**Background**

Beekeepers who sell soft-set honey need a heated honey creaming machine: a tank with a slow stirrer and an outlet for filling jars. They pour in liquid honey with about a tenth of creamed honey as seed. The machine then stirs for 15 minutes in every 75, for several days. It also warms the batch for bottling, and softens honey that has set.

**Goals**

- Hold a 150-litre batch (210 kg) with room to stir. Batches down to 75 litres must also heat safely.
- Stir at 30 to 40 rpm against up to 150 N m, passing within 35 mm of the wall. Survive a stall in set honey.
- Warm a full batch from 20 to 40 °C in 12 hours and hold it within 3 K. No single control fault may take the tank wall above 80 °C.
- Discharge through a clear opening of at least 38 mm, worked without tools, that stays where it is set.
- Leave the operator both hands free while pouring in honey.

**Constraints**

- 200 machines a year.
- Filling edge no higher than 1,000 mm; must pass an 800 mm doorway.
- Empty mass 60 kg, for two people to lift.
- 230 V single-phase supply, 16 A sockets.
- Raising the lid must cut the drive before fingers can reach the stirrer (ISO 13857). After an emergency stop, only a deliberate start may restart it.
- Controls withstand a 150 N push.
- Wet, sticky rooms at 10 to 30 °C. The inside is washed with hot water after each batch, and none may reach live parts.
- Surfaces touching honey comply with EC 1935/2004.
- The maker is a small food-equipment fabricator that cuts, forms, machines, welds and finishes metal. Outside suppliers offer castings, mouldings, rubber, electronics and catalogue drives.

The designer's answer:

## What a full, stiff batch asks

The honey weighs 210 kg, or 2,060 N on the floor. At 1.4 kg per litre, a 0.78 m depth gives 0.11 bar at the outlet.

The stirrer needs 150 N m, but a stall in set honey decides the strength. I set an electronic limit of 200 N m and size the drive path for it.

Warming takes 210 kg × 2.4 kJ/kg K × 20 K = 10.1 MJ. At 440 W that is 6.4 hours before losses, which leaves a margin within the 12.

## Tank proportions and the main choices

A bore of 520 and a depth of 777 hold 165 litres, so a 150-litre batch lies about 60 mm below the rim with the stirrer in it.

| Choice | Taken | Alternative | Why it loses |
|---|---|---|---|
| Bore | 520, rim at 875 | 450 | 165 litres would be 1,037 deep, with the rim above 1,100 |
| Drive | from above, on a bridge | through the floor | a rotating seal would sit under the honey, above the heater |
| Jacket | dry, with heating cables | water | the 38 mm space would hold about 52 litres, so 52 kg |
| Motor | 1.1 kW, 40:1 | 0.75 kW, 40:1 | about 151 N m, no margin |
| Gearing | 40:1, 35.5 rpm | 60:1 | 1,420 / 60 = 24 rpm, too slow |
| Outlet | swinging plate | ball valve | honey sets in the pockets round the ball |

## Turning the stirrer without bending it

The motor gives 1,100 W / 148.7 rad/s = 7.4 N m. Through 40:1 at 75% efficiency that is 222 N m, so the inverter's limit of 200 can be reached.

The shaft hangs in the gearbox's hollow output. At the keyway, a 24 mm core sees 16 × 200,000 / (π × 24³) = 74 MPa of shear. The key presses with 200,000 / 14 / (72 × 3) = 66 MPa.

A hanging shaft alone fails. If one blade jams at its tip, 200 N m / 0.226 m = 885 N pushes sideways, 677 mm below the top of the pipe. Its section modulus is 2,140 mm³, so it would see 280 MPa against a yield of 205. A foot pin in an acetal bush therefore guides the lower end, with 0.75 mm of play a side. The pin's point and the bush's flared mouth find each other from 11 mm aside as the bridge comes down.

Four tiers of pitched blades carry end posts that pass 29 mm from the wall. The lowest blades are 9.53 thick, and their tabs run 10 mm over the floor.

The bridge returns the torque through four M6 bolts at a radius of 277 mm: 200 / (4 × 0.277) = 180 N each. Their 8.5 mm holes let it centre on the foot pin before it is tightened.

## A floor that stays flat

Unsupported, the 1.9 mm floor would sag by pr⁴/64D = 0.0097 × 260⁴ / (64 × 126,000) = 5.5 mm. Stretching would lessen that, but honey would still stand in the hollow below the outlet. Four tubes carry it on the base. The outlet's bore is flush with the floor.

## Heating small batches, and a relay that sticks

Ten turns of cable give 340 W to the wall, and a spiral gives 100 W under the floor. The top turn is at 405 mm, which 65 litres cover. The sensor lies against the second turn from the top. A 70 °C cut-out sits between the top two, the first to run dry. Both can be renewed through an 80 mm service hole under a screwed cover.

The heater's cord plugs into the control box, behind the main switch and its 16 A fuse. On a plug of its own, it would leave 230 V in the jacket with the main switch locked off. Drive and heat together draw 10.5 + 1.9 = 12.4 A.

## Hands, lid and gate

The front lid is 4.76 acrylic on friction hinges. It weighs 0.45 kg with its centre 90 mm from the hinge, so with its fittings it needs about 0.5 N m. The hinges hold 1.6.

A tongue on the lid, 78 mm from the hinge, opens two contacts within 6 mm of withdrawal: 6 / 78 = 4.4°. The lid's edge is then 16 mm up, 17 at its finger tab, and the blades are over 120 mm from that edge. ISO 13857 asks 120 for a slot of 12 to 20 mm. That holds for a stiff lid; how far the acrylic flexes when raised at the end away from the switch has still to be worked out. The emergency stop also trips a latching input on the inverter, which only the start key clears.

At the gate, a wing nut clamps the plate on a 3.5 mm O-ring in a 2.8 mm groove, a 20% squeeze. Slackened, the plate swings on the other bolt, where a spring washer brakes it. The 43.1 mm bore is clear after 81°.

Fingers in the open bore would come near the blades, so the plate's lever carries a coded magnet, 139 mm from the pivot. Its switch sits on a bracket welded to the flange's back, and opens both of the lid's loops within 15 mm: 15 / 139 rad = 6.2°. The plate covers the whole bore until 24°.

## Making 200 a year

Flat blanks, folds and stock sections need no dedicated moulds at this volume.

| Pieces | Material | Process | What it asks |
|---|---|---|---|
| Shell, inner wall | 304, 0.76 and 0.91 | laser, roll, TIG seam | one thickness; shallow beads on the shell |
| Base, top ring | 304, 0.76 and 1.52 | spin | generous corners, low rims |
| Floor, blades, posts, gate plate | 304 | laser; mill blade roots, grind gate bevels | flat outlines |
| Bridge, stand, control box, brackets | 304, 1.21 to 4.76 | laser, press brake | inside radius 1.3 thicknesses, bend reliefs |
| Service cover, handle backings | 304, 1.21 and 2.28 | laser, roll | one thickness |
| Gate flange | 304, 9 | laser, mill, tap | one set-up |
| Pipes, tubes, grips | 304 | saw | square ends |
| Journal, socket, pin | 304 | turn; mill the journal's keyway | short, chamfered |
| Foot bush, seal carrier | acetal | turn | chucking allowance |
| Lids; fascias; films | acrylic; PC; PET | cut flat | no forming |
| Heater box and lid | ABS V0 | print | flat backs, 3 mm walls |
| Insulation, gaskets | foam | cut from sheet | constant thickness |
| Circuit boards | FR4 | etch, solder | screws near the keys |

Bought parts include motor, gearbox, inverter, fan, heating cables, sensor, cut-out, switches, hinges, seals and fasteners. A lip seal in an acetal carrier keeps gearbox oil out of the honey.

## Getting the outlet through the shell

1. Weld floor, wall and outlet pipe; polish and leak-test. Add cables, sensor, cut-out and insulation.
2. Roll the shell round the base and rivet on the handles.
3. The outlet reaches a radius of 320, beyond the shell. Lower the vessel 22.5 mm off centre, then push the outlet through.
4. Weld the top ring to the inner wall and rivet it to the shell. Weld outlet to shell, then neck and flange. Fit the gate and its switch.
5. Mount the heater box, and connect its lead through the service hole.
6. Build stirrer, gearbox and motor on the bridge, lower it over the foot pin and bolt it down.
7. Fit lids, interlock and control box; wire, plug in the heater and the gate switch, and test.

## Check against the brief

| Target | Verdict |
|---|---|
| 150 litres; heating from 75 | met: 165 to the brim; 65 cover the heater |
| 30 to 40 rpm, 150 N m | met by calculation: 35.5 rpm, 200 N m |
| Within 35 mm of the wall | met along the end posts, which start about 50 mm above the floor: about 29, 30 with play |
| Survives a stall | missed: 200 N m on the tip of a single blade would bend it past its yield of 205 MPa by my estimate, and the foot pin's side load may bend the 1.9 mm floor round it; the blades, the floor there and the bridge's reliefs must be strengthened, which adds mass; their thicknesses, or a stronger steel, have to be worked out, then tested |
| 12-hour warm-up, 3 K, 80 °C | to be tested; cut-out set at 70 °C |
| 38 mm outlet, no tools | met: 43.1 |
| Outlet stays where set | to be tested |
| Hands free | met: friction hinges |
| Edge below 1,000 | met: 875 |
| 800 mm doorway | met: about 685 front to back |
| 60 kg | missed: about 76 by estimate, with cords but before the stall parts are strengthened; 21 of it motor and gearbox. It must be carried as two loads, so far 44 for the bridge and 76 − 44 = 32 for the tank, with a hoist at both ends to part and rejoin them; will the buyer take that? |
| 16 A | met by estimate: 10.5 A for the drive and 1.9 A for heat, 12.4 A through one plug |
| Lid cuts drive in time | contacts met for a stiff lid, 17 mm of 20; its flex to be worked out; run-down to be tested, as there is no brake |
| Deliberate restart | to be tested |
| 150 N on controls | to be tested |
| No water at live parts | to be tested; the ring's nuts are closed-ended |
| Wet, sticky rooms, 10 to 30 °C | not shown: the control box has open 4 mm air slots in its left side and no seal round its cover; it must be closed to splashes, and the inverter's cooling at 30 °C worked out |
| Stirring 15 minutes in every 75 for days; softening set honey | not shown: the timer's program, and how long set honey must warm before it is stirred, have to be settled by trial |
| Food contact | to be tested; certificates needed |
| 200 a year | processes suit it; not costed |

I accept these weak spots where no change is named:

- The bridge comes out with drive, stirrer, front lid and control box, about 44 kg in all, so washing needs a hoist, as two people would have to raise it about 0.77 m to clear the rim. The leads to the gate switch and heater unplug under the control box. Their connectors are watertight only when joined, and washing is done with them apart, so plugs and sockets need sealing caps. The bridge still needs a lifting point. It must sit over the load's centre, about 45 mm off the shaft toward the motor by my estimate, or the stirrer hangs askew and misses the foot pin. Its fixing, and a way past motor, gearbox and control box, have to be worked out.
- The bridge's bend reliefs may yield locally in a stall, so they are among the parts to be strengthened.
- Between the foot and a radius of about 104 mm, and beyond about 207 mm, the stirrer runs about 50 mm above the floor, which is flat and does not drain itself.
- The outlet's flange ends 78 mm above the ground, so taller jars need the machine on a plinth, of at most 125 mm to keep the filling edge within 1,000.
- The gate's switch cuts the drive, but there is no brake, and fingers in the open bore come near the blades. The run-down must be tested here too. Filling goes unstirred.
- The emergency stop doesn't cut the heater. The main switch does.

## A stirrer that can still bend or drop

The model that follows has neither the lifting point, nor the stronger stall parts, nor the connectors' caps, nor a control box closed to splashes. All four hold up its release, and so does the buyer's answer on two loads.

design.py (build123d, millimetres) builds the pieces and their assembly, and ends with product, the parts list, where each made piece names the folder of its shop programs. Its other words: bodies: what moves as one, the first standing still; joins: how the copies of a body hold; joints: a tree, each at 0 in the pose drawn; after: joints that move first; holds_by: the pair that keeps a setting, or hand, or load; stops: copies that meet at the end of a range; couples: gears, screws, belts and cables; cables: drawn only; order: each copy with the way it comes from, and how far; show: about six seconds of the product at work; comes_out: pulls right out; carries: the load of its use; yearly: how many are made in a year; spec: the ratings, loads, sizes and flows of such a product. Part 1 of 3:

FILE: design.py
"""Heated honey creaming machine, 150 litres: a jacketed stainless tank with a geared stirrer on a bridge."""
import math

from build123d import *


# Stock: gauges of 304 sheet, and pipes
SKIN_T, WALL_T, BOX_T, SHEET_T, FLOOR_T, CHEEK_T, PLATE_T, HEAVY_T, THICK_T = 0.76, 0.91, 1.21, 1.52, 1.9, 2.28, 4.76, 6.35, 9.53
BEND = 1.3  # inside radius of every fold, in thicknesses
OUTLET_D, OUTLET_WALL = 48.3, 2.6  # DN 40 pipe
SHAFT_D, SHAFT_WALL = 33.7, 3.2  # DN 25 pipe
CLEAR = {2: 2.2, 3: 3.4, 4: 4.5, 5: 5.5, 6: 6.6, 8: 9, 10: 11}
CLINCH = {4: (5.4, 7.9, 2), 5: (6.4, 8.7, 2), 6: (8.7, 11, 4)}  # shank, body, height
BLIND_D, BLIND_L, BLIND_THREAD = 7.8, 12, 7.8  # barrel and thread of the top ring's closed-end M6 nuts
LOCK_T, LOCK_D = {4: 0.5, 10: 1}, {4: (4.3, 7), 10: (10.5, 16)}  # DIN 9250 S ribbed lock washers: thickness; bore and outside
RIVET_HOLE, GLAND_HOLE, PANEL_HOLE, STANDOFF_HOLE, PILOT = 4.1, 16.2, 22.3, 4.2, 2.3

# Jacket; angles run from the gate toward the right
SHELL_R, RIM_Z, SEAM_AT, LAP_PLAY, BASE_PLAY, RING_PLAY, SPUN_R = 300, 875, 195, 0.05, 0.2, 0.3, 4
BASE_R, BASE_CORNER, BASE_H = SHELL_R - 2 * SKIN_T - BASE_PLAY, 8, 22
CURL, CURL_R, SKIRT_H = 60, BASE_CORNER + 1.5 * SKIN_T + BASE_PLAY, 20
SHELL_Z0, SHELL_Z1 = SKIN_T + BASE_CORNER, RIM_Z - SHEET_T - SPUN_R
BLANK_Z = SHELL_Z0 - math.radians(CURL) * CURL_R
BEADS, BEAD_W, BEAD_H, BEAD_R = (170, 230, 690, 775), 16, 4.5, 5
RIM_RIVETS = [(a, RIM_Z - 12) for a in range(0, 360, 30)]
HANDLE_Z, HANDLE_OUT, CHEEK_Y, CHEEK_TIP, CHEEK_ROOT, CHEEK_KNEE, FOOT_AT = 757, 62, 55, 30, 47, 25, 13
HANDLES, FOOT_HOLES, GRIP_D, GRIP_WALL, GRIP_L = (90, 270), (-11, -36), 22.225, 1.5, 2 * CHEEK_Y - CHEEK_T
FOOT_RIVETS = [(s * FOOT_AT, HANDLE_Z + z) for s in (-1, 1) for z in FOOT_HOLES]
HANDLE_RIVETS = [(handle + a, z) for handle in HANDLES for a, z in FOOT_RIVETS]
BACKING_R, BACKING_ARC, BACKING_Z0, BACKING_Z1 = SHELL_R - SKIN_T - LAP_PLAY, 36, 701, 764

# Gate
GATE_Z, GATE_OUT, GATE_R, EAR_X, EAR_R, LEVER_X, LEVER_W = 120, 352, 42, 49, 14, 121, 28
FLANGE_T, GATE_HOLE, OUTLET_HOLE, OUTLET_SET = 9, 8.4, 48.4, 3
PIVOT_WASHER_T, SPRING_GAP = 1.6, 0.6  # the lock nut holds the spring washer nearly flat
GATE_SLOPE, BEVEL_H, BEVEL_ANGLE = math.acos((GATE_R - EAR_R) / EAR_X), 1.2, 20
O_BORE, O_CORD, O_STRETCH, GROOVE_W, GROOVE_H = 56, 3.5, 1, 4.6, 2.8  # O-ring stretched into its groove and squeezed 20%
CODED_SIZE, CODED_HOLES, CODED_SINK, CODED_X = (36, 26, 13), (-11, 11), 1.5, 90  # the gate's switch and its magnet, alike in size
CODED_SEAT, BRACKET_X, BRACKET_BORE = -2 * CODED_SIZE[2] - 5, 66, 17  # they face each other 5 apart; the bracket's hole clears a bolt's head

# Vessel and heater
BORE_R, FLOOR_Z = 260, GATE_Z - OUTLET_D / 2 + OUTLET_WALL  # the outlet's bore is flush with the floor
WALL_R, FLOOR_R, FLOOR_NOTCH, TANK_HOLE = BORE_R + WALL_T, BORE_R + 4, 22, 48.5
OUTLET_IN, OUTLET_OUT, SWAY = BORE_R - 1.2, SHELL_R + 20, 22.5  # the vessel goes into the shell SWAY off centre, to clear its outlet
OUTLET_L, NECK_L = OUTLET_OUT - OUTLET_IN, GATE_OUT - OUTLET_SET - OUTLET_OUT
SPACERS, SPACER_D, SPACER_WALL, SPACER_H = PolarLocations(110, 4, 45).locations, 38.1, 1.2, FLOOR_Z - FLOOR_T - SKIN_T
HEATER_D, HEATER_Z, HEATER_PITCH, HEATER_TURNS = 5, 155, 25, 10  # 65 litres cover the top turn
SPIRAL_R, SPIRAL_TURNS, HEATER_TOP = 145, 4, HEATER_Z + HEATER_TURNS * HEATER_PITCH  # under the floor
FOAM_T, WRAP_Z0, WRAP_Z1, WRAP_ARC, DISC_R, DISC_HOLE = 12, 150, 810, 177, 255, 46
CUT_OUT_Z, SENSOR_Z = HEATER_TOP - HEATER_PITCH / 2, HEATER_TOP - HEATER_PITCH - 7  # between the top turns, and against the second
SERVICE_AT, SERVICE_HOLE, GROMMET_HOLE = 120, 80, 10  # the hole through which sensor and cut-out are renewed
SERVICE_D, SERVICE_BOLTS, SPONGE_T = 120, PolarLocations(52, 6).locations, 1.5  # its screwed cover and sponge gasket
NUT_HOLE, NUT_HEAD, NUT_HEAD_T, NUT_L = 6.1, 9, 1, 12  # M4 rivet nuts; the cover seats on their heads, and squeezes its gasket 33%
SEAT_R, SPONGE_HOLE = SHELL_R + NUT_HEAD_T, NUT_HEAD + 1
TAB_SIZE, TAB_PITCH, TAB_ROOT, TAB_TIP, TAB_GRIP = (6.3, 0.8), 10, 11, 20, 0.06  # the cut-out's DIN 46244 tabs, and their receptacles' grip
FLAG_X, FLAG_Z, SLEEVE_L = 11, TAB_TIP + 1.5, 30  # where the wire enters a receptacle; the sleeve over the splices

# Bridge and lids
DECK_Z, BRIDGE_W, BRIDGE_R, WEB_L, WEB_H, SHAFT_HOLE = RIM_Z + PLATE_T, 196, 297, 370, 30, 64  # webs and hole
BRIDGE_BOLTS, FLOAT_HOLE = [(x, y) for x in (-272, 272) for y in (-55, 55)], 8.5  # the bridge is centred on the foot pin, then bolted down
LID_R, LID_Y, LID_BOLTS = 303, 100, [(-180, 212), (180, 212)]  # the rear lid is screwed down
LID_TAB_W, LID_TAB_OUT = 70, 18  # finger tab
HINGE_X, HINGE_L, LEAF_W, LEAF_T, KNUCKLE, HINGE_HOLES = (-155, 155), 40, 30, 2.5, 9, [(-12.5, 22), (12.5, 22)]
STRAP_L, STRAP_TIP, STRAP_HOLES = 66, 22, HINGE_HOLES + [(0, 56)]
SWITCH_X, SWITCH_Y, SWITCH_SIZE, SWITCH_HOLES = 211, -152, (30, 75, 16), (-10, 10)
TONGUE_Y, TONGUE_W, TONGUE_T, TONGUE_IN, TONGUE_HOLES = -178, 13, 2, 11, (-7, 7)  # the contacts open within 6 of withdrawal
LUG_X, LUG_Y, STRIKER_X, STRIKER_Y, STRIKER_W, STRIKER_HOLES = 194, -191, 187, TONGUE_Y - 11, 18, (-36, -22)
STRIKER_H = SWITCH_SIZE[2] + 3 + CHEEK_T

# Drive: size 75 worm gearbox with an IEC 90 B14 input, heights from the bridge's top
RATIO, WORM_Y, WORM_Z, CASE_X, CASE_H, CASE_BACK, INPUT_X = 40, 75, 115, 86, 112, 119, -122
CASE_TOP, HUB_Z, HUB_D = WORM_Z + CASE_H / 2, 55, 45
PEDESTAL_W, PEDESTAL_T, PEDESTAL_BOLTS = 170, 13, PolarLocations(165 / 2, 4, 45).locations
CAP_SCREWS, CAP_T = PolarLocations(55, 4).locations, 3
B14_D, B14_SPIGOT, B14_T, B14_BOLTS, MOTOR_SHAFT = 140, 95, 10, PolarLocations(115 / 2, 4, 45).locations, 24
MOTOR_R, SHIELD_L, BODY_L, MOTOR_L, TERMINAL_AT = 84, 30, 180, 274, (0, 110, -95)
MODULE, WHEEL_W, THROAT_D, WORM_L = 3, 20, 34, 190  # one start, 40 teeth
WHEEL_R, WORM_R, LEAD = MODULE * RATIO / 2, WORM_Y - MODULE * RATIO / 2, math.pi * MODULE
REGISTER_D, REGISTER_H, BELL_D = 130, 6, 95  # the standard output flange: register 130 H8 and an open bell
CARRIER_D, CARRIER_H, BOSS_D, BOSS_H = REGISTER_D - 0.4, REGISTER_H - 0.3, SHAFT_HOLE - 0.4, 4.5
SEAL_D, SEAL_H, SEAL_SEAT, CARRIER_BORE = 52, 7, 7.5, 40
RING_BORE, RING_CORD, RING_GROOVE = 127, 2, 3  # O-ring in the register, squeezed 25%

# Stirrer
JOURNAL_D, COLLAR_D, JOURNAL_Z0, JOURNAL_Z1, FIT = 28, 35, -35, CASE_TOP - 2, 0.03
KEY_W, KEY_H, KEY_L, KEY_DEPTH, KEY_Z = 8, 7, 80, 4, 112  # DIN 6885 A
END_THREAD, END_SINK, END_WASHER_D = 24, 11.5, 38
SPIGOT_D, SPIGOT_L, SOCKET_SPIGOT = SHAFT_D - 2 * SHAFT_WALL - 0.2, 40, 15
PIN_D, PIN_H, PIN_FOOT_D, PIN_FOOT_H, PIN_PLAY = 16, 40, 30, 4, 1.5
PIN_TIP_D, PIN_CONE, PIN_PILOT = 3, 9, 10
BUSH_D, BUSH_L, BUSH_COLLAR, BUSH_TIGHT, BUSH_MOUTH = 24, 20, 5, 0.1, 25
SOCKET_Z, SOCKET_H, SOCKET_BORE, FLUSH_D, FLUSH_Z = FLOOR_Z + 12, 38, 31, 8, 25.5
SHAFT_L = DECK_Z + JOURNAL_Z0 - SOCKET_Z - SOCKET_H
TIERS, TIER_H, BLADE_TIP, BLADE_W, BLADE_PITCH = (168, 328, 488, 648), 110, 226, 35, 45  # the top tier is over 120 from the lid's edge
COPE_R, ROOT_R, ROOT_X = SHAFT_D / 2 + 0.1, 20, 15.5  # the cope, and the arc that the blank has there
TAB_X, TAB_L, TAB_W, POST_W, POST_L = 145, 110, 62, 35, 145

# Control box: x across, y up its face, z out of its face, from the middle of the front edge
BOX_W, BOX_H, BOX_D, BOX_EDGE, BOX_LEAN, LIP = 228, 160, 160, (232, -80, 1033), 40, 18
COVER_SCREWS = [(x, z) for x in (-104, 104) for z in (-35, -110)]
VENTS, VENT_D = [(33 + 8 * i, -24 - 13 * j) for i in range(3) for j in range(9)], 4
INVERTER_AT, INVERTER_SIZE, INVERTER_HOLES = (-36, -92), (122, 116, 75), (108, 102)
FAN_AT, FAN_SIZE, FAN_T, FAN_BORE, FAN_SCREWS = (62, 42), 60, 25, 57, GridLocations(50, 50, 2, 2).locations  # on the back, which faces down
SLOT_W, SLOT_PITCH, INLET_Y, INLET_L = 4, 7, 21, 26  # air comes in on the left, in line with the heat sink
STOP_AT, MAIN_AT, GLANDS_AT, SOCKET_AT = (123, -78), (38, -78), ((130, -45), (130, -85)), (63, -90)
HEAT_SOCKET_AT, GATE_SOCKET_AT = (80, -45), (70, -118)  # here the tank's leads unplug when the bridge comes out
FUSE_AT, EARTH_AT, BOND_AT, NOTCH = (60, 125), (20, 130), (100, -125), (3.2, 13)
MAINS_D = 3  # the mixer's mains and earth cores are 1.5 mm2, like its cord's
STAND_X, STAND_W, STAND_FOOT, STAND_ARM = 184, 100, 60, 120
STAND_BOLTS, STAND_SCREWS = [(-32, -28), (32, -28)], [(STAND_X - BOX_EDGE[0] + x, y) for x in (-32, 32) for y in (35, 100)]
FASCIA_T, FILM_T, BOARD_T, BOARD_DEPTH, KEY_SIZE, LAMP_HOLE = 1.2, 0.125, 1.6, 12, (16, 12), 5.4  # the film lies 0.14 over the keys' plungers
FASCIA, LCD_Y, LCD_VIEW, LCD_FRAME = (110, 128), 33, (64.5, 16), (71.3, 24.3)
LCD_LIFT, LCD_FRONT, LCD_HOLES = 2.5, 7.6, [(x, y) for x in (-37.5, 37.5) for y in (-15.5, 15.5)]  # backlit 1602 module
TIMER_KEYS = [(x, -18) for x in (-36, -12, 12, 36)] + [(x, -42) for x in (-22, 22)]
TIMER_LAMPS = [(x, -30) for x in (-22.5, -7.5, 7.5, 22.5)]
TIMER_BOARD, TIMER_POSTS, TIMER_PORT = (104, 112), [(x, y) for x in (-47, 47) for y in (-34, 50)], (-36, 2)

# Heater box: x across, y up, z out from the shell
HEATER_BOX_AT, HEATER_BOX_Z, HEATER_BOX, BACK_Z, JOINT_Z, FACE_Z, PRINT_T = 34, 623, (150, 105), 10, 56, 68, 3
SADDLE, SADDLE_SCREWS = (100, 90), [(x, y) for x in (-37, 37) for y in (-34, 34)]
LEAD_AT, LEAD_HOLE, STUD_AT, STUD_HOLE, CORD_AT = (-14, -27), 27, (14, -26), 14, (18, 36)  # lead and stud
STUD_RING, STUD_CORD, STUD_GROOVE = 18, 2, (2.6, 1.5)  # O-ring round the stud, squeezed 25%
RIM_W, LIP_W, GASKET_W, GASKET_T, GASKET_SINK = 5.5, 1.5, 4, 3, 2.2  # sponge gasket, squeezed 27%
PIVOT_X, PIVOT_R, BLOCK_Y, BLOCK_L, SIDE_SCREW_Z, BLOCK_HOLES = -80, 4.5, (-39, 39), 26, 45, (-6.5, 6.5)
PIVOT_Z, PIVOT_D, PIVOT_L = FACE_Z - PIVOT_R, 3, 30  # pin
PANEL, DIGITS = (78, 72), (25, 19)
PANEL_KEYS, PANEL_LAMPS = [(x, -22) for x in (-18, 0, 18)], [(-26, -3), (-18, -3)]
PANEL_BOARD, PANEL_POSTS, PANEL_PORT = (96, 76), [(x, y) for x in (-42, 42) for y in (-26, 32)], (28, 14)
POWER_BOARD, POWER_Y, POWER_POSTS, POWER_Z = (124, 60), 16, [(x, y) for x in (-57, 57) for y in (-25, 25)], 20
MAINS_PORT, HEAT_PORT, SENSOR_PORT, RIBBON_PORT, POLE = (-12, -22), (-38, -22), (36, -22), (50, 4), 3.75
CORD_D, CORD_BEND = 7, 23  # a cord bends on three diameters or more
LOOP_X, LOOP_LOW, LOOP_TOP, LOOP_Z = 105, -128, 200, -8  # the cord hangs from its gland, and goes up beside the box along the shell

UP, DOWN, CUT = (Align.CENTER, Align.CENTER, Align.MIN), (Align.CENTER, Align.CENTER, Align.MAX), Mode.SUBTRACT
FLIP = Rot(180, 0, 0)


def radial(angle, r, z):
    """A place on the tank: x to the right, y up, z outward."""
    return Rot(0, 0, angle) * Location((0, -r, z), (90, 0, 0))


def folded(points, t, radius=None):
    """The section of a sheet whose middle runs through the points."""
    with BuildSketch(mode=Mode.PRIVATE) as section:
        with BuildLine():
            FilletPolyline(*points, radius=radius or (BEND + 0.5) * t)
        trace(line_width=t)
    return section.sketch


def turned(*points):
    """A round piece about z, from the radii and heights of its section."""
    with BuildPart(mode=Mode.PRIVATE) as piece:
        with BuildSketch(Plane.XZ):
            Polygon(*points, align=None)
        revolve(axis=Axis.Z)
    return piece.part


def pipe(d, wall, length):
    with BuildPart(mode=Mode.PRIVATE) as piece:
        Cylinder(d / 2, length, align=UP)
        Hole(d / 2 - wall)
    return piece.part


# ---------------------------------------------------------------- Tank

LEAD_ANGLE, LEAD_Z = HEATER_BOX_AT + math.degrees(LEAD_AT[0] / SHELL_R), HEATER_BOX_Z + LEAD_AT[1]
SERVICE_SCREWS = [(math.degrees(p.position.X / SHELL_R), p.position.Y) for p in SERVICE_BOLTS]
SHELL_HOLES = [(0, GATE_Z, TANK_HOLE), (LEAD_ANGLE, LEAD_Z, GROMMET_HOLE), (SERVICE_AT, CUT_OUT_Z, SERVICE_HOLE),
               *[(SERVICE_AT + a, CUT_OUT_Z + z, NUT_HOLE) for a, z in SERVICE_SCREWS]]


def make_shell(blank=False):
    """Its foot is rolled in round the base, and its beads are swaged; the blank is a plain cylinder."""
    r = SHELL_R - SKIN_T / 2
    swages = [p for z in BEADS for p in ((r, z - BEAD_W / 2), (r + BEAD_H, z), (r, z + BEAD_W / 2))]
    with BuildPart() as shell:
        with BuildSketch(Plane.XZ):
            with BuildLine():
                if blank:
                    Line((r, BLANK_Z), (r, SHELL_Z1))
                else:
                    CenterArc((r - CURL_R, SHELL_Z0), CURL_R, -CURL, CURL)
                    FilletPolyline((r, SHELL_Z0), *swages, (r, SHELL_Z1), radius=BEAD_R)
            trace(line_width=SKIN_T)
        revolve(axis=Axis.Z)
        for angle, z, d in SHELL_HOLES + [(*p, RIVET_HOLE) for p in RIM_RIVETS + HANDLE_RIVETS]:
            with Locations(radial(angle, SHELL_R, z)):
                Cylinder(d / 2, 10, mode=CUT)
    return shell.part


def spun_pan(t, inside, corner, height):
    """A flat pan with a low rim."""
    with BuildPart(mode=Mode.PRIVATE) as pan:
        with BuildSketch(Plane.XZ):
            add(folded([(0, t / 2), (inside + t / 2, t / 2), (inside + t / 2, height)], t, corner + t / 2))
        revolve(axis=Axis.Z)
    return pan.part


def make_base():
    return spun_pan(SKIN_T, BASE_R, BASE_CORNER, BASE_H)


def make_top_ring():
    with BuildPart() as ring:
        add(spun_pan(SHEET_T, SHELL_R + RING_PLAY, SPUN_R, SKIRT_H), rotation=(180, 0, 0))
        Hole(BORE_R)
        with Locations(*BRIDGE_BOLTS, *LID_BOLTS):
            Hole(CLINCH[6][0] / 2)
        with Locations(*[radial(a, SHELL_R, z - RIM_Z) for a, z in RIM_RIVETS]):
            Cylinder(RIVET_HOLE / 2, 10, mode=CUT)
    return ring.part


def make_inner_wall():
    """It stands on the floor, and the outlet's hole opens into its lower edge."""
    with BuildPart() as wall:
        with Locations((0, 0, FLOOR_Z)):
            add(pipe(2 * WALL_R, WALL_T, RIM_Z - SHEET_T - FLOOR_Z))
        with Locations(radial(0, BORE_R, GATE_Z)):
            Cylinder(TANK_HOLE / 2, 10, mode=CUT)
    return wall.part


def make_floor():
    """Its hole centres the foot pin, and the outlet pipe's wall lies in its notch."""
    with BuildPart() as floor:
        with BuildSketch():
            Circle(FLOOR_R)
            Circle(PIN_PILOT / 2 + 0.1, mode=CUT)
            with Locations((0, -OUTLET_IN)):
                Rectangle(FLOOR_NOTCH, 10, align=(Align.CENTER, Align.MAX), mode=CUT)
        extrude(amount=-FLOOR_T)
    return floor.part


def make_floor_spacer():
    return pipe(SPACER_D, SPACER_WALL, SPACER_H)


def make_insulation_wrap():
    """One of two halves; they leave a channel for the sensor, the cut-out and their leads."""
    with BuildPart() as wrap:
        with BuildSketch(Plane.XZ):
            with Locations((WALL_R + LAP_PLAY, 0)):
                Rectangle(FOAM_T, WRAP_Z1 - WRAP_Z0, align=Align.MIN)
        revolve(axis=Axis.Z, revolution_arc=WRAP_ARC)
    return wrap.part


def make_insulation_disc():
    with BuildPart() as disc:
        Cylinder(DISC_R, FOAM_T, align=DOWN)
        with Locations(*SPACERS):
            Hole(DISC_HOLE / 2)
    return disc.part

def make_handle_cheek(side):
    """Its foot lies flat on the shell along the line of its two rivets."""
    rivet = Rot(0, 0, side * FOOT_AT) * Pos(SHELL_R + CHEEK_T / 2, 0)
    back = (abs(rivet.position.Y) - CHEEK_Y) / math.cos(math.radians(FOOT_AT))
    toe, heel = [(Pos(-SHELL_R, 0) * rivet * Pos(0, side * y)).position for y in (9, -back)]
    with BuildPart() as cheek:
        with BuildSketch():
            add(folded([(toe.X, toe.Y), (heel.X, heel.Y), (HANDLE_OUT, heel.Y)], CHEEK_T))
        extrude(amount=-CHEEK_ROOT)
        with BuildSketch(Plane.XZ) as outline:
            Polygon((-20, 0), (-20, -CHEEK_ROOT), (2, -CHEEK_ROOT), (CHEEK_KNEE, -CHEEK_TIP), (HANDLE_OUT, -CHEEK_TIP), (HANDLE_OUT, 0), align=None)
            fillet(outline.vertices().group_by(Axis.X)[-1], 4)
        extrude(amount=2 * CHEEK_Y, both=True, mode=Mode.INTERSECT)
        with Locations(*[Pos(-SHELL_R, 0, z) * rivet * Rot(0, 90, 0) for z in FOOT_HOLES]):
            Cylinder(RIVET_HOLE / 2, 2 * CHEEK_T, mode=CUT)
    return cheek.part


def make_handle_grip():
    return pipe(GRIP_D, GRIP_WALL, GRIP_L)


def make_handle_backing():
    """Inside the shell, it spreads the rivets' pull over the thin wall."""
    with BuildPart() as backing:
        with BuildSketch(Plane.XZ.rotated((0, 0, -90 - BACKING_ARC / 2))):
            with Locations((BACKING_R, BACKING_Z0)):
                Rectangle(CHEEK_T, BACKING_Z1 - BACKING_Z0, align=(Align.MAX, Align.MIN))
        revolve(axis=Axis.Z, revolution_arc=BACKING_ARC)
        with Locations(*[radial(a, BACKING_R, z) for a, z in FOOT_RIVETS]):
            Cylinder(RIVET_HOLE / 2, 10, mode=CUT)
    return backing.part


def service_disc(outer, t, screw_hole, bore=0):
    """A round blank, bent to the shell, with a hole at each screw."""
    with BuildPart(mode=Mode.PRIVATE) as disc:
        with Locations((0, 0, -SERVICE_D)):
            add(pipe(2 * outer, t, 2 * SERVICE_D))
        with BuildSketch(Plane.XZ):
            Ellipse(outer * math.sin(SERVICE_D / 2 / outer), SERVICE_D / 2)
            if bore:
                Circle(bore / 2, mode=CUT)
        extrude(amount=2 * outer, mode=Mode.INTERSECT)
        with Locations(*[radial(a, outer, z) for a, z in SERVICE_SCREWS]):
            Cylinder(screw_hole / 2, 10, mode=CUT)
    return disc.part


def make_service_cover():
    """It shuts in the cut-out's mains connections, and comes off only with a hex key; its screws and the nuts' heads bond it to the earthed shell."""
    return service_disc(SEAT_R + BOX_T, BOX_T, CLEAR[4])


def make_service_gasket():
    return service_disc(SEAT_R, SPONGE_T, SPONGE_HOLE, SERVICE_HOLE)

# ---------------------------------------------------------------- Gate

def make_outlet_pipe():
    return pipe(OUTLET_D, OUTLET_WALL, OUTLET_L)


def make_gate_neck():
    """Butt-welded to the outlet pipe once the vessel is in the shell, and ground flush."""
    return pipe(OUTLET_D, OUTLET_WALL, NECK_L)


def gate_outline():
    """A disc with two ears, joined by tangents."""
    c, s = math.cos(GATE_SLOPE), math.sin(GATE_SLOPE)
    with BuildSketch(mode=Mode.PRIVATE) as outline:
        Circle(GATE_R)
        with PolarLocations(0, 2):
            Polygon((GATE_R * c, -GATE_R * s), (EAR_X + EAR_R * c, -EAR_R * s), (EAR_X + EAR_R * c, EAR_R * s), (GATE_R * c, GATE_R * s), align=None)
        with PolarLocations(EAR_X, 2):
            Circle(EAR_R)
    return outline.sketch


def make_gate_flange():
    with BuildPart() as flange:
        extrude(gate_outline(), amount=-FLANGE_T)
        Hole(OUTLET_HOLE / 2)
        with PolarLocations(EAR_X, 2):
            Hole(8 / 2)  # M8
        with BuildSketch():
            Circle(O_BORE / 2 + GROOVE_W)
            Circle(O_BORE / 2, mode=CUT)
        extrude(amount=-GROOVE_H, mode=CUT)
    return flange.part


def make_gate_bracket():
    """Welded to the flange's back round a bolt's head, it holds the gate's switch behind the lever."""
    foot, seat = -FLANGE_T - CHEEK_T / 2, CODED_SEAT - CHEEK_T / 2
    with BuildPart() as bracket:
        with BuildSketch(Plane.XZ):
            add(folded([(36, foot), (BRACKET_X, foot), (BRACKET_X, seat), (CODED_X + CODED_SIZE[0] / 2, seat)], CHEEK_T))
        extrude(amount=CODED_SIZE[1] / 2, both=True)
        with Locations((EAR_X, 0)):
            Hole(BRACKET_BORE / 2)
        with Locations(*[(CODED_X + x, 0) for x in CODED_HOLES]):
            Hole(4 / 2)  # M4
    return bracket.part


def gate_edge():
    """The plate's lower edge, from beyond the left ear into the slot."""
    corners = [(x, (abs(x) * math.cos(GATE_SLOPE) - GATE_R) / math.sin(GATE_SLOPE)) for x in (-75, 0, EAR_X - 0.5)]
    return FilletPolyline(*corners, radius=GATE_R, mode=Mode.PRIVATE).wire()


def gate_bevels():
    """Each edge, and whether its bevel is on the sealing side (-1) or outside (1)."""
    return [(gate_edge(), -1), (gate_edge(), 1), (Wire([Edge.make_line((EAR_X, -LEVER_W / 2), (LEVER_X, -LEVER_W / 2))]), 1)]


def make_gate_plate(blank=False):
    """It swings about the left bolt; its bevels ride onto the O-ring and under the wing nut, and the end of its slot stops on the right bolt."""
    width, bevels = BEVEL_H / math.tan(math.radians(BEVEL_ANGLE)), [] if blank else gate_bevels()
    with BuildPart() as plate:
        with BuildSketch():
            add(gate_outline())
            with Locations(((EAR_X + LEVER_X - LEVER_W / 2) / 2, 0)):
                SlotCenterToCenter(LEVER_X - LEVER_W / 2 - EAR_X, LEVER_W)
            with Locations((-EAR_X, 0)):
                Circle(GATE_HOLE / 2, mode=CUT)
            drop = math.degrees((GATE_HOLE - 8) / 2 / (2 * EAR_X))
            SlotArc(CenterArc((-EAR_X, 0), 2 * EAR_X, -drop, -20, mode=Mode.PRIVATE), GATE_HOLE, mode=CUT)
        extrude(amount=PLATE_T)
        with Locations(*[(CODED_X + x, 0) for x in CODED_HOLES]):
            Hole(4 / 2)  # M4, for the magnet
        for edge, side in bevels:
            with BuildSketch(Plane(edge @ 0, x_dir=(edge % 0).rotate(Axis.Z, 90), z_dir=edge % 0)):
                Polygon(*[(x * width, PLATE_T / 2 + side * (PLATE_T / 2 - y * BEVEL_H)) for x, y in ((-0.5, 1.5), (-0.5, -0.5), (1.5, -0.5))], align=None)
            sweep(path=edge, mode=CUT)
    return plate.part


# ---------------------------------------------------------------- Stirrer

def make_stirrer_shaft():
    return pipe(SHAFT_D, SHAFT_WALL, SHAFT_L)


def make_journal():
    """Ø28 with a DIN 6885 keyway for the gearbox's hollow shaft, Ø35 for the lip seal."""
    r, collar, spigot, low = (JOURNAL_D - FIT) / 2, COLLAR_D / 2, SPIGOT_D / 2, JOURNAL_Z0 - SPIGOT_L
    with BuildPart() as journal:
        add(turned((0, low), (spigot - 1, low), (spigot, low + 1), (spigot, JOURNAL_Z0), (collar, JOURNAL_Z0), (collar, HUB_Z - 2),
                   (collar - 1, HUB_Z), (r, HUB_Z), (r, JOURNAL_Z1 - 1), (r - 1, JOURNAL_Z1), (0, JOURNAL_Z1)))
        with BuildSketch(Plane.YZ.offset(JOURNAL_D / 2 - KEY_DEPTH)):
            with Locations((0, KEY_Z)):
                SlotOverall(KEY_L, KEY_W, rotation=90)
        extrude(amount=KEY_H, mode=CUT)
        with Locations((0, 0, JOURNAL_Z1)):
            CounterSinkHole(10 / 2, END_SINK / 2, END_THREAD, 90)  # M10
            Hole(8.5 / 2, END_THREAD + 5)
    return journal.part


def make_end_washer():
    with BuildPart() as washer:
        Cylinder(END_WASHER_D / 2, PLATE_T, align=UP)
        Hole(CLEAR[10] / 2)
    return washer.part


def make_foot_socket():
    """Through its cross hole the bearing is rinsed and a worn bush is levered out."""
    r, spigot, top = SHAFT_D / 2, SPIGOT_D / 2, SOCKET_H + SOCKET_SPIGOT
    with BuildPart() as socket:
        add(turned((0, 0), (r, 0), (r, SOCKET_H), (spigot, SOCKET_H), (spigot, top - 1), (spigot - 1, top), (0, top)))
        with Locations(FLIP):
            CounterSinkHole(BUSH_D / 2, BUSH_D / 2 + 0.5, SOCKET_BORE, 90)
        with Locations(Location((0, 0, FLUSH_Z), (90, 0, 0))):
            Cylinder(FLUSH_D / 2, 2 * SHAFT_D, mode=CUT)
    return socket.part


def make_foot_bush():
    """Its flared mouth finds the pin's point from 11 aside."""
    r, bore = (BUSH_D + BUSH_TIGHT) / 2, PIN_D / 2
    return turned((BUSH_MOUTH / 2, -BUSH_COLLAR), (PIN_FOOT_D / 2, -BUSH_COLLAR), (PIN_FOOT_D / 2, 0), (r, 0),
                  (r, BUSH_L - 1), (r - 0.5, BUSH_L), (bore, BUSH_L), (bore, 1))


def make_foot_pin():
    r = (PIN_D - PIN_PLAY) / 2
    return turned((0, -FLOOR_T), (PIN_PILOT / 2, -FLOOR_T), (PIN_PILOT / 2, 0), (PIN_FOOT_D / 2, 0), (PIN_FOOT_D / 2, PIN_FOOT_H),
                  (r, PIN_FOOT_H), (r, PIN_H - PIN_CONE), (PIN_TIP_D / 2, PIN_H), (0, PIN_H))


def make_blade(tab=False, blank=False):
    """A strip whose root is coped to the shaft at its pitch; the lowest pair is thicker and has a tab that runs close over the floor."""
    with BuildPart() as blade:
        with BuildSketch() as outline:
            Rectangle(BLADE_TIP, BLADE_W, align=(Align.MIN, Align.CENTER))
            with Locations((ROOT_X - ROOT_R, 0)):
                Circle(ROOT_R, mode=CUT)
            if tab:
                with Locations((TAB_X, -BLADE_W / 2)):
                    Rectangle(TAB_L, TAB_W, align=(Align.CENTER, Align.MAX))
                fillet(outline.vertices().filter_by(lambda v: v.Y < 0 and abs(v.X - TAB_X) < TAB_L / 2 + 1), 6)
        extrude(amount=(THICK_T if tab else HEAVY_T) / 2, both=True)
        if not blank:
            Cylinder(COPE_R, 2 * BLADE_W, rotation=(-BLADE_PITCH, 0, 0), mode=CUT)
    return blade.part


def make_end_post():
    with BuildPart() as post:
        with BuildSketch():
            RectangleRounded(POST_L, POST_W, 3)
        extrude(amount=PLATE_T)
    return post.part


def make_seal_carrier():
    """It lies on the bridge and plugs the gearbox's register; its O-ring holds it still, and keeps leaking oil in the bell."""
    with BuildPart() as carrier:
        Cylinder(BOSS_D / 2, BOSS_H, align=DOWN)
        Cylinder(CARRIER_D / 2, CARRIER_H, align=UP)
        with Locations((0, 0, (CARRIER_H - RING_GROOVE) / 2)):
            add(pipe(REGISTER_D, (REGISTER_D - RING_BORE) / 2, RING_GROOVE), mode=CUT)
        with Locations((0, 0, CARRIER_H)):
            CounterBoreHole(CARRIER_BORE / 2, SEAL_D / 2, SEAL_SEAT)
    return carrier.part


# ---------------------------------------------------------------- Bridge and lids

def control_box():
    return Location(BOX_EDGE, (90 - BOX_LEAN, 0, 0))


STAND_KNEE = (control_box() * Pos(0, 0, -BOX_D - PLATE_T / 2)).position
STAND_HOLES = [(STAND_X + x, STAND_KNEE.Y + y) for x, y in STAND_BOLTS]
BRIDGE_TAPS = [(h + x, y - LID_Y) for h in HINGE_X for x, y in HINGE_HOLES] + [(SWITCH_X + x, SWITCH_Y) for x in SWITCH_HOLES]
LID_HOLES = [(h + x, -LID_Y - y) for h in HINGE_X for x, y in STRAP_HOLES] + [(STRIKER_X + x, STRIKER_Y) for x in STRIKER_HOLES]
STRIKER_TAPS = [(SWITCH_X - STRIKER_X + x, 0, STRIKER_H) for x in TONGUE_HOLES]


def make_bridge():
    y, flat = (BRIDGE_W - PLATE_T) / 2, BRIDGE_W / 2 - (BEND + 1) * PLATE_T
    with BuildPart() as bridge:
        with BuildSketch():
            Rectangle(2 * BRIDGE_R, BRIDGE_W)
            with Locations((LUG_X, LUG_Y)):
                Rectangle(BRIDGE_R, -LUG_Y, align=Align.MIN)  # carries the lid switch
            Circle(BRIDGE_R, mode=Mode.INTERSECT)
            with GridLocations(0, BRIDGE_W, 1, 2):
                Rectangle(WEB_L, BRIDGE_W - 2 * flat, mode=CUT)
            with GridLocations(WEB_L + 5, BRIDGE_W, 2, 2):
                SlotCenterToCenter(BRIDGE_W - 2 * flat + 2, 5, rotation=90, mode=CUT)  # bend reliefs
        extrude(amount=-PLATE_T)
        with BuildSketch(Plane.YZ):
            add(folded([(-y, -WEB_H), (-y, -PLATE_T / 2), (y, -PLATE_T / 2), (y, -WEB_H)], PLATE_T))
        extrude(amount=WEB_L / 2, both=True)
        Hole(SHAFT_HOLE / 2)
        with Locations(*PEDESTAL_BOLTS):
            Hole(CLEAR[10] / 2)
        with Locations(*BRIDGE_BOLTS):
            Hole(FLOAT_HOLE / 2)
        with Locations(*STAND_HOLES):
            Hole(CLEAR[6] / 2)
        with Locations(*BRIDGE_TAPS):
            Hole(4 / 2)  # M4
    return bridge.part


def lid_outline(side):
    with BuildSketch(mode=Mode.PRIVATE) as outline:
        Circle(LID_R)
        with Locations((0, side * (LID_Y + LID_R))):
            Rectangle(2 * LID_R, 2 * LID_R, mode=Mode.INTERSECT)
        if side < 0:
            with Locations((LUG_X - 2, LUG_Y - 2)):
                Rectangle(LID_R, LID_R, align=Align.MIN, mode=CUT)
        fillet(outline.vertices(), 2)
    return outline.sketch


def make_front_lid():
    with BuildPart() as lid:
        with BuildSketch() as outline:
            add(lid_outline(-1))
            with Locations((0, -LID_R)):
                RectangleRounded(LID_TAB_W, 2 * LID_TAB_OUT, 12)
            fillet(outline.vertices().filter_by(lambda v: abs(v.X) < LID_TAB_W and v.Y > -LID_R), 4)
        extrude(amount=-PLATE_T)
        with Locations(*LID_HOLES):
            Hole(5 / 2)
    return lid.part


def make_rear_lid():
    with BuildPart() as lid:
        extrude(lid_outline(1), amount=-PLATE_T)
        with Locations(*LID_BOLTS):
            Hole(7 / 2)
    return lid.part


def make_striker():
    """It carries the switch's tongue, and is set on the lid by its slots."""
    m, top = CHEEK_T / 2, STRIKER_H - CHEEK_T / 2
    with BuildPart() as striker:
        with BuildSketch(Plane.XZ):
            add(folded([(STRIKER_HOLES[0] - 7, m), (0, m), (0, top), (STRIKER_TAPS[1][0] + 7, top)], CHEEK_T))
        extrude(amount=STRIKER_W / 2, both=True)
        with BuildSketch():
            with Locations(*[(x, 0) for x in STRIKER_HOLES]):
                SlotCenterToCenter(3, CLEAR[4], rotation=90)
        extrude(amount=CHEEK_T, mode=CUT)
        with Locations(*STRIKER_TAPS):
            Hole(4 / 2)  # M4
    return striker.part


# ---------------------------------------------------------------- Control box

CORNER = (BEND + 1) * BOX_T


def make_box_stand():
    knee, lean = STAND_KNEE.Z - DECK_Z, math.radians(BOX_LEAN)
    with BuildPart() as stand:
        with BuildSketch(Plane.YZ):
            add(folded([(-STAND_FOOT, PLATE_T / 2), (0, PLATE_T / 2), (0, knee), (STAND_ARM * math.sin(lean), knee + STAND_ARM * math.cos(lean))], PLATE_T))
        extrude(amount=STAND_W / 2, both=True)
        with Locations(*STAND_BOLTS):
            Cylinder(CLEAR[6] / 2, 4 * PLATE_T, mode=CUT)
        with Locations(*[Pos(-STAND_X, -STAND_KNEE.Y, -DECK_Z) * control_box() * Pos(x, y, -BOX_D) for x, y in STAND_SCREWS]):
            Cylinder(CLEAR[5] / 2, 4 * PLATE_T, mode=CUT)
    return stand.part


def side_wall(side, y, z):
    """A place on the outside of the control box's left (-1) or right (1) wall."""
    return Location((side * BOX_W / 2, y, z), (0, side * 90, 0))


def end_wall(top, x, z, inset=0):
    """A place on the control box's underside (0) or top (1), z outward."""
    return Location((x, BOX_H - inset if top else inset, z), (-90 if top else 90, 0, 0))


def make_box_cover():
    x, m = (BOX_W - BOX_T) / 2, BOX_T / 2
    with BuildPart() as cover:
        with BuildSketch(Plane.XZ.offset(-CORNER)):  # face and sides
            add(folded([(-x, -BOX_D), (-x, -m), (x, -m), (x, -BOX_D)], BOX_T))
        extrude(amount=2 * CORNER - BOX_H)
        with BuildSketch(Plane.YZ):  # lips of the face
            add(folded([(m, -LIP), (m, -m), (BOX_H - m, -m), (BOX_H - m, -LIP)], BOX_T))
        extrude(amount=BOX_W / 2 - CORNER - 1, both=True)
        with BuildSketch(Plane.XY.offset(-BOX_D)):  # lips of the sides
            for s in (-1, 1):
                add(folded([(s * (BOX_W / 2 - LIP), m), (s * x, m), (s * x, BOX_H - m), (s * (BOX_W / 2 - LIP), BOX_H - m)], BOX_T))
        extrude(amount=BOX_D - LIP - 1)
        with BuildSketch(Plane.XY.shift_origin((0, BOX_H / 2, 0))):
            with Locations((0, LCD_Y)):
                Rectangle(LCD_FRAME[0] + 0.6, LCD_FRAME[1] + 0.6)
            with Locations(*TIMER_KEYS):
                SlotOverall(*KEY_SIZE)
            for spots, d in ((TIMER_LAMPS, LAMP_HOLE), (TIMER_POSTS, STANDOFF_HOLE)):
                with Locations(*spots):
                    Circle(d / 2)
        extrude(amount=-BOX_T, mode=CUT)
        for places, d in (([side_wall(1, *p) for p in (STOP_AT, MAIN_AT)], PANEL_HOLE), ([side_wall(-1, *p) for p in GLANDS_AT], GLAND_HOLE),
                          ([end_wall(top, *p) for top in (0, 1) for p in COVER_SCREWS], CLEAR[4]), ([side_wall(-1, *BOND_AT)], 4)):
            with Locations(*places):
                Hole(d / 2, BOX_T)
        with Locations(side_wall(1, *MAIN_AT)):  # keeps the main switch from turning
            Box(*NOTCH, BOX_T, align=(Align.CENTER, Align.MIN, Align.MAX), mode=CUT)
        with BuildSketch(Plane(side_wall(-1, INLET_Y, INVERTER_AT[1]))):  # air inlet
            with GridLocations(SLOT_PITCH, 0, 15, 1):
                SlotOverall(INLET_L, SLOT_W, rotation=90)
        extrude(amount=-BOX_T, mode=CUT)
    return cover.part


INVERTER_SCREWS = [(INVERTER_AT[0] + p.position.X, INVERTER_AT[1] + p.position.Y) for p in GridLocations(*INVERTER_HOLES, 2, 2)]

def make_box_tray():
    y, back = 1.5 * BOX_T, BOX_T / 2 - BOX_D
    with BuildPart() as tray:
        with BuildSketch(Plane.YZ):
            add(folded([(y, -CORNER - 1), (y, back), (BOX_H - y, back), (BOX_H - y, -CORNER - 1)], BOX_T))
        extrude(amount=BOX_W / 2 - CORNER, both=True)
        for top, spots, d in ((0, VENTS, VENT_D), (0, COVER_SCREWS, CLINCH[4][0]), (1, COVER_SCREWS, CLINCH[4][0]),
                              (0, INVERTER_SCREWS, CLEAR[4]), (0, [SOCKET_AT, HEAT_SOCKET_AT, GATE_SOCKET_AT], GLAND_HOLE)):
            with Locations(*[end_wall(top, *p, BOX_T) for p in spots]):
                Hole(d / 2, BOX_T)
        for spots, d in ((STAND_SCREWS, CLINCH[5][0]), ([FUSE_AT], GLAND_HOLE), ([EARTH_AT], 4)):
            with Locations(*[(*p, BOX_T - BOX_D) for p in spots]):
                Hole(d / 2, BOX_T)
        with BuildSketch(Plane((*FAN_AT, -BOX_D))):  # the fan's grille
            with GridLocations(SLOT_PITCH, 0, 8, 1):
                Rectangle(SLOT_W, FAN_BORE)
            Circle(FAN_BORE / 2, mode=Mode.INTERSECT)
            with Locations(*FAN_SCREWS):
                Circle(CLEAR[5] / 2)
        extrude(amount=BOX_T, mode=CUT)
    return tray.part


def film(size, t=FILM_T):
    """An uncut polyester film seals each panel and flexes onto the switches; its keys are flat, not embossed"""
    with BuildPart(mode=Mode.PRIVATE) as sheet:
        with BuildSketch():
            RectangleRounded(*size, 2)
        extrude(amount=t)
    return sheet.part


def fascia(size, window, window_y, keys, lamps):
    """The plate under the film, open at the display, the keys and the lamps."""
    with BuildPart(mode=Mode.PRIVATE) as plate:
        add(film(size, FASCIA_T))
        with BuildSketch():
            with Locations((0, window_y)):
                RectangleRounded(*window, 1)
            with Locations(*lamps):
                Circle(LAMP_HOLE / 2)
            with Locations(*keys):
                SlotOverall(*KEY_SIZE)
        extrude(amount=FASCIA_T, mode=CUT)
    return plate.part


def make_timer_fascia():
    return fascia(FASCIA, LCD_VIEW, LCD_Y, TIMER_KEYS, TIMER_LAMPS)


def make_timer_film():
    return film(FASCIA)


def bare_board(size, posts):
    with BuildPart(mode=Mode.PRIVATE) as board:
        Box(*size, BOARD_T, align=UP)
        with Locations(*posts):
            Hole(3.2 / 2)
    return board.part


def make_timer_board():
    with BuildPart() as board:
        add(bare_board(TIMER_BOARD, TIMER_POSTS))
        with Locations(*[(x, LCD_Y + y) for x, y in LCD_HOLES]):
            Hole(CLEAR[2] / 2)
    return board.part


# ---------------------------------------------------------------- Heater box

def make_heater_saddle():
    x, m = (SADDLE[0] - SHEET_T) / 2, BACK_Z - SHEET_T / 2
    foot = math.sqrt(SHELL_R ** 2 - (x - SHEET_T / 2) ** 2) - SHELL_R
    with BuildPart() as saddle:
        with BuildSketch(Plane.XZ):
            add(folded([(-x, foot), (-x, m), (x, m), (x, foot)], SHEET_T))
        extrude(amount=SADDLE[1] / 2, both=True)
        for spots, d in ((SADDLE_SCREWS, CLINCH[4][0]), ([LEAD_AT], LEAD_HOLE), ([STUD_AT], 4)):
            with Locations(*spots):
                Hole(d / 2)
    return saddle.part


SIDE_SCREWS = [(-1, b + y) for b in BLOCK_Y for y in BLOCK_HOLES] + [(1, 0)]


def box_side(side, y, out=0):
    return Location((side * (HEATER_BOX[0] / 2 + out), y, SIDE_SCREW_Z), (0, side * 90, 0))


def box_outline(inset=0, width=0):
    """The box's plan, set in from its outside; with a width, only a band of it."""
    with BuildSketch(mode=Mode.PRIVATE) as outline:
        RectangleRounded(*[side - 2 * inset for side in HEATER_BOX], 2)
        if width:
            RectangleRounded(*[side - 2 * (inset + width) for side in HEATER_BOX], 2, mode=CUT)
    return outline.sketch

def make_heater_box():
    with BuildPart() as box:
        with BuildSketch(Plane.XY.offset(BACK_Z)):
            add(box_outline())
        extrude(amount=JOINT_Z - BACK_Z)
        for z, wall in ((BACK_Z + PRINT_T, PRINT_T), (JOINT_Z - 5, PRINT_T), (JOINT_Z - 2, RIM_W), (JOINT_Z, RIM_W)):  # the rim widens for the gasket
            with BuildSketch(Plane.XY.offset(z)):
                add(box_outline(wall))
        loft(ruled=True, mode=CUT)
        with Locations(*[(side * (HEATER_BOX[0] / 2 - 4.5), y, BACK_Z) for side, y in SIDE_SCREWS]):
            Box(7, 8, SIDE_SCREW_Z + 5 - BACK_Z, align=UP)  # ribs for the side screws
        with Locations(*[box_side(*p) for p in SIDE_SCREWS]):
            Hole(PILOT / 2, 8)
        with Locations(*[(x, POWER_Y + y, POWER_Z) for x, y in POWER_POSTS]):
            Cylinder(3.5, POWER_Z - BACK_Z, align=DOWN)
            Hole(PILOT / 2, 8.5)
        for spots, d in ((SADDLE_SCREWS, CLEAR[4]), ([LEAD_AT], GLAND_HOLE), ([STUD_AT], STUD_HOLE)):
            with Locations(*[(*p, BACK_Z + PRINT_T) for p in spots]):
                Hole(d / 2, PRINT_T)
        with Locations((*STUD_AT, BACK_Z)):
            add(pipe(STUD_RING + 2 * STUD_GROOVE[0], *STUD_GROOVE), mode=CUT)
        with Locations(Location((CORD_AT[0], -HEATER_BOX[1] / 2, CORD_AT[1]), (90, 0, 0))):
            Hole(GLAND_HOLE / 2, PRINT_T)
    return box.part


def make_heater_lid():
    with BuildPart() as lid:
        for outline, height, mode in ((box_outline(), FACE_Z - JOINT_Z, Mode.ADD), (box_outline(LIP_W, GASKET_W), GASKET_SINK, CUT),
                                      (box_outline(2 * LIP_W + GASKET_W), FACE_Z - JOINT_Z - PRINT_T, CUT)):
            with BuildSketch(Plane.XY.offset(JOINT_Z)):
                add(outline)
            extrude(amount=height, mode=mode)
        with BuildSketch(Plane.XZ):  # the hinge's barrel
            with Locations((PIVOT_X + PIVOT_R / 2, PIVOT_Z)):
                SlotCenterToCenter(PIVOT_R, 2 * PIVOT_R)
            with Locations((PIVOT_X, PIVOT_Z)):
                Circle(PIVOT_D / 2 + 0.25, mode=CUT)
        extrude(amount=BLOCK_Y[1] - BLOCK_L / 2 - 0.5, both=True)
        with Locations((HEATER_BOX[0] / 2, 0, FACE_Z)):
            Box(PRINT_T, BLOCK_L, FACE_Z - SIDE_SCREW_Z + 6, align=(Align.MIN, Align.CENTER, Align.MAX))  # latch
        with Locations(box_side(1, 0, PRINT_T)):
            Hole(CLEAR[3] / 2, PRINT_T)
        with Locations(*[(*p, FACE_Z - BOARD_DEPTH) for p in PANEL_POSTS]):
            Cylinder(3.5, BOARD_DEPTH, align=UP)
            Cylinder(PILOT / 2, 8.5, align=UP, mode=CUT)
        with BuildSketch(Plane.XY.offset(FACE_Z)):
            Rectangle(DIGITS[0] + 1, DIGITS[1] + 1)
            with Locations(*PANEL_KEYS):
                SlotOverall(*KEY_SIZE)
            with Locations(*PANEL_LAMPS):
                Circle(LAMP_HOLE / 2 + 0.3)
        extrude(amount=-PRINT_T, mode=CUT)
    return lid.part


def make_lid_gasket():
    with BuildPart() as gasket:
        extrude(box_outline(LIP_W, GASKET_W), amount=GASKET_T)
    return gasket.part


def make_hinge_block():
    """Its knuckle is round about the pin, so that the lid's wall swings past."""
    wall, left, low = -HEATER_BOX[0] / 2, PIVOT_X - PIVOT_R, SIDE_SCREW_Z - 6
    with BuildPart() as block:
        with BuildSketch(Plane.XZ):
            with Locations((left, low)):
                Rectangle(wall - left, JOINT_Z - 1 - low, align=Align.MIN)
                Rectangle(2 * PIVOT_R, PIVOT_Z - low, align=Align.MIN)
            with Locations((PIVOT_X, PIVOT_Z)):
                Circle(PIVOT_R)
                Circle(PIVOT_D / 2, mode=CUT)
        extrude(amount=BLOCK_L / 2, both=True)
        with Locations(*[box_side(-1, y, wall - left) for y in BLOCK_HOLES]):
            CounterBoreHole(CLEAR[3] / 2, 3.25, wall - left - PRINT_T)
    return block.part


def make_heater_fascia():
    return fascia(PANEL, (DIGITS[0] - 1, 14), 0, PANEL_KEYS, PANEL_LAMPS)


def make_heater_film():
    return film(PANEL)


def make_thermostat_board():
    return bare_board(PANEL_BOARD, PANEL_POSTS)


def make_power_board():
    return bare_board(POWER_BOARD, POWER_POSTS)


# ---------------------------------------------------------------- Bought units

def worm_axis():
    """The input flange's face, z toward the gearbox."""
    return Location((INPUT_X, WORM_Y, WORM_Z), (0, 90, 0))


def make_gearbox_case():
    depth, middle, rail = CASE_X + CASE_BACK, (CASE_BACK - CASE_X) / 2, 22
    with BuildPart() as case:
        with BuildSketch():  # output flange and its ribbed pedestal
            Rectangle(PEDESTAL_W, PEDESTAL_W)
            Circle(100, mode=Mode.INTERSECT)
        extrude(amount=PEDESTAL_T)
        with BuildSketch():
            Circle(58)
            for angle in (0, 90):
                with Locations(Rot(0, 0, angle)):
                    with GridLocations(0, 36, 1, 2):
                        SlotOverall(142, 14)
        extrude(amount=WORM_Z - CASE_H / 2)
        with Locations((0, middle, WORM_Z)):
            Box(2 * CASE_X - 18, depth - 22, CASE_H)
        with Locations(*[(0, middle, WORM_Z + s * (CASE_H - rail) / 2) for s in (-1, 1)]):
            Box(2 * CASE_X - 4, depth - 4, rail)
        with BuildSketch(Plane.YZ):  # cooling fins
            with Locations((middle, WORM_Z)):
                with GridLocations(0, 9.5, 1, 7):
                    Polygon(*[(s * x, s * y) for s in (1, -1) for x, y in ((depth / 2 - 12, -4), (depth / 2 - 2, -1), (depth / 2 - 2, 1), (depth / 2 - 12, 4))], align=None)
        extrude(amount=CASE_X - 2, both=True)
        with Locations(Location((0, -CASE_X, WORM_Z), (90, 0, 0))):
            with GridLocations(120, 90, 2, 2):  # mounting pads
                Box(46, rail, 4, align=DOWN)
                Hole(11 / 2, 12)
            with Locations((0, -18)):  # oil plug
                Cylinder(14, 12, align=DOWN)
                Cylinder(9, 2, align=UP)
                Cylinder(3.5, 6, mode=CUT)
        with Locations(worm_axis()):
            Cylinder(B14_D / 2, B14_T, align=UP)
            Cylinder(40, CASE_X - INPUT_X + 6, align=UP)
            Cylinder(B14_SPIGOT / 2 + 0.02, 4, align=UP, mode=CUT)
            add(turned((0, 0), (17.55, 0), (17.55, 59.9), (20.5, 59.9), (20.5, 160), (11.05, 160), (11.05, WORM_L + 0.1), (0, WORM_L + 0.1)), mode=CUT)
            with Locations(*B14_BOLTS):
                Cylinder(CLEAR[8] / 2, B14_T, align=UP, mode=CUT)
                with Locations((0, 0, B14_T)):
                    Cylinder(10, 32, align=UP, mode=CUT)
        Cylinder(HUB_D / 2 + 0.05, CASE_TOP, align=UP, mode=CUT)
        with Locations((0, 0, WORM_Z)):
            Cylinder(WHEEL_R + 2.5 * MODULE, WHEEL_W + 0.2, mode=CUT)
        with Locations(FLIP):
            CounterBoreHole(BELL_D / 2, REGISTER_D / 2, REGISTER_H, HUB_Z - 5)
        with Locations(*PEDESTAL_BOLTS):
            Cylinder(CLEAR[10] / 2, PEDESTAL_T, align=UP, mode=CUT)
        with Locations(*[Pos(0, 0, CASE_TOP) * p for p in CAP_SCREWS]):
            Hole(6 / 2, 14)  # M6
    return case.part


def make_gearbox_wheel():
    """Its teeth lean with the worm's lead and are throated round it."""
    flank = [(WHEEL_R - 1.25 * MODULE, 2.8), (WHEEL_R, 2.15), (WHEEL_R + MODULE, 0.85)]  # radius and half thickness of a tooth
    tooth = [(r, -h) for r, h in flank] + flank[::-1]
    with BuildPart() as wheel:
        for z in (-WHEEL_W / 2, 0, WHEEL_W / 2):
            rise, lean = z ** 2 / THROAT_D, math.degrees(z * MODULE / (2 * WORM_R) / WHEEL_R)
            with BuildSketch(Plane.XY.offset(WORM_Z + z)):
                Polygon(*[Vector(r + rise, h).rotate(Axis.Z, 360 * k / RATIO + lean) for k in range(RATIO) for r, h in tooth], align=None)
        loft()
        with Locations((0, 0, HUB_Z)):
            Cylinder(HUB_D / 2, CASE_TOP - HUB_Z, align=UP)
        with Locations(Pos(0, 0, HUB_Z) * FLIP):
            CounterSinkHole(JOURNAL_D / 2, JOURNAL_D / 2 + 1, counter_sink_angle=90)
        Box(JOURNAL_D / 2 + 3.3, KEY_W, CASE_TOP, align=(Align.MIN, Align.CENTER, Align.MIN), mode=CUT)
    return wheel.part
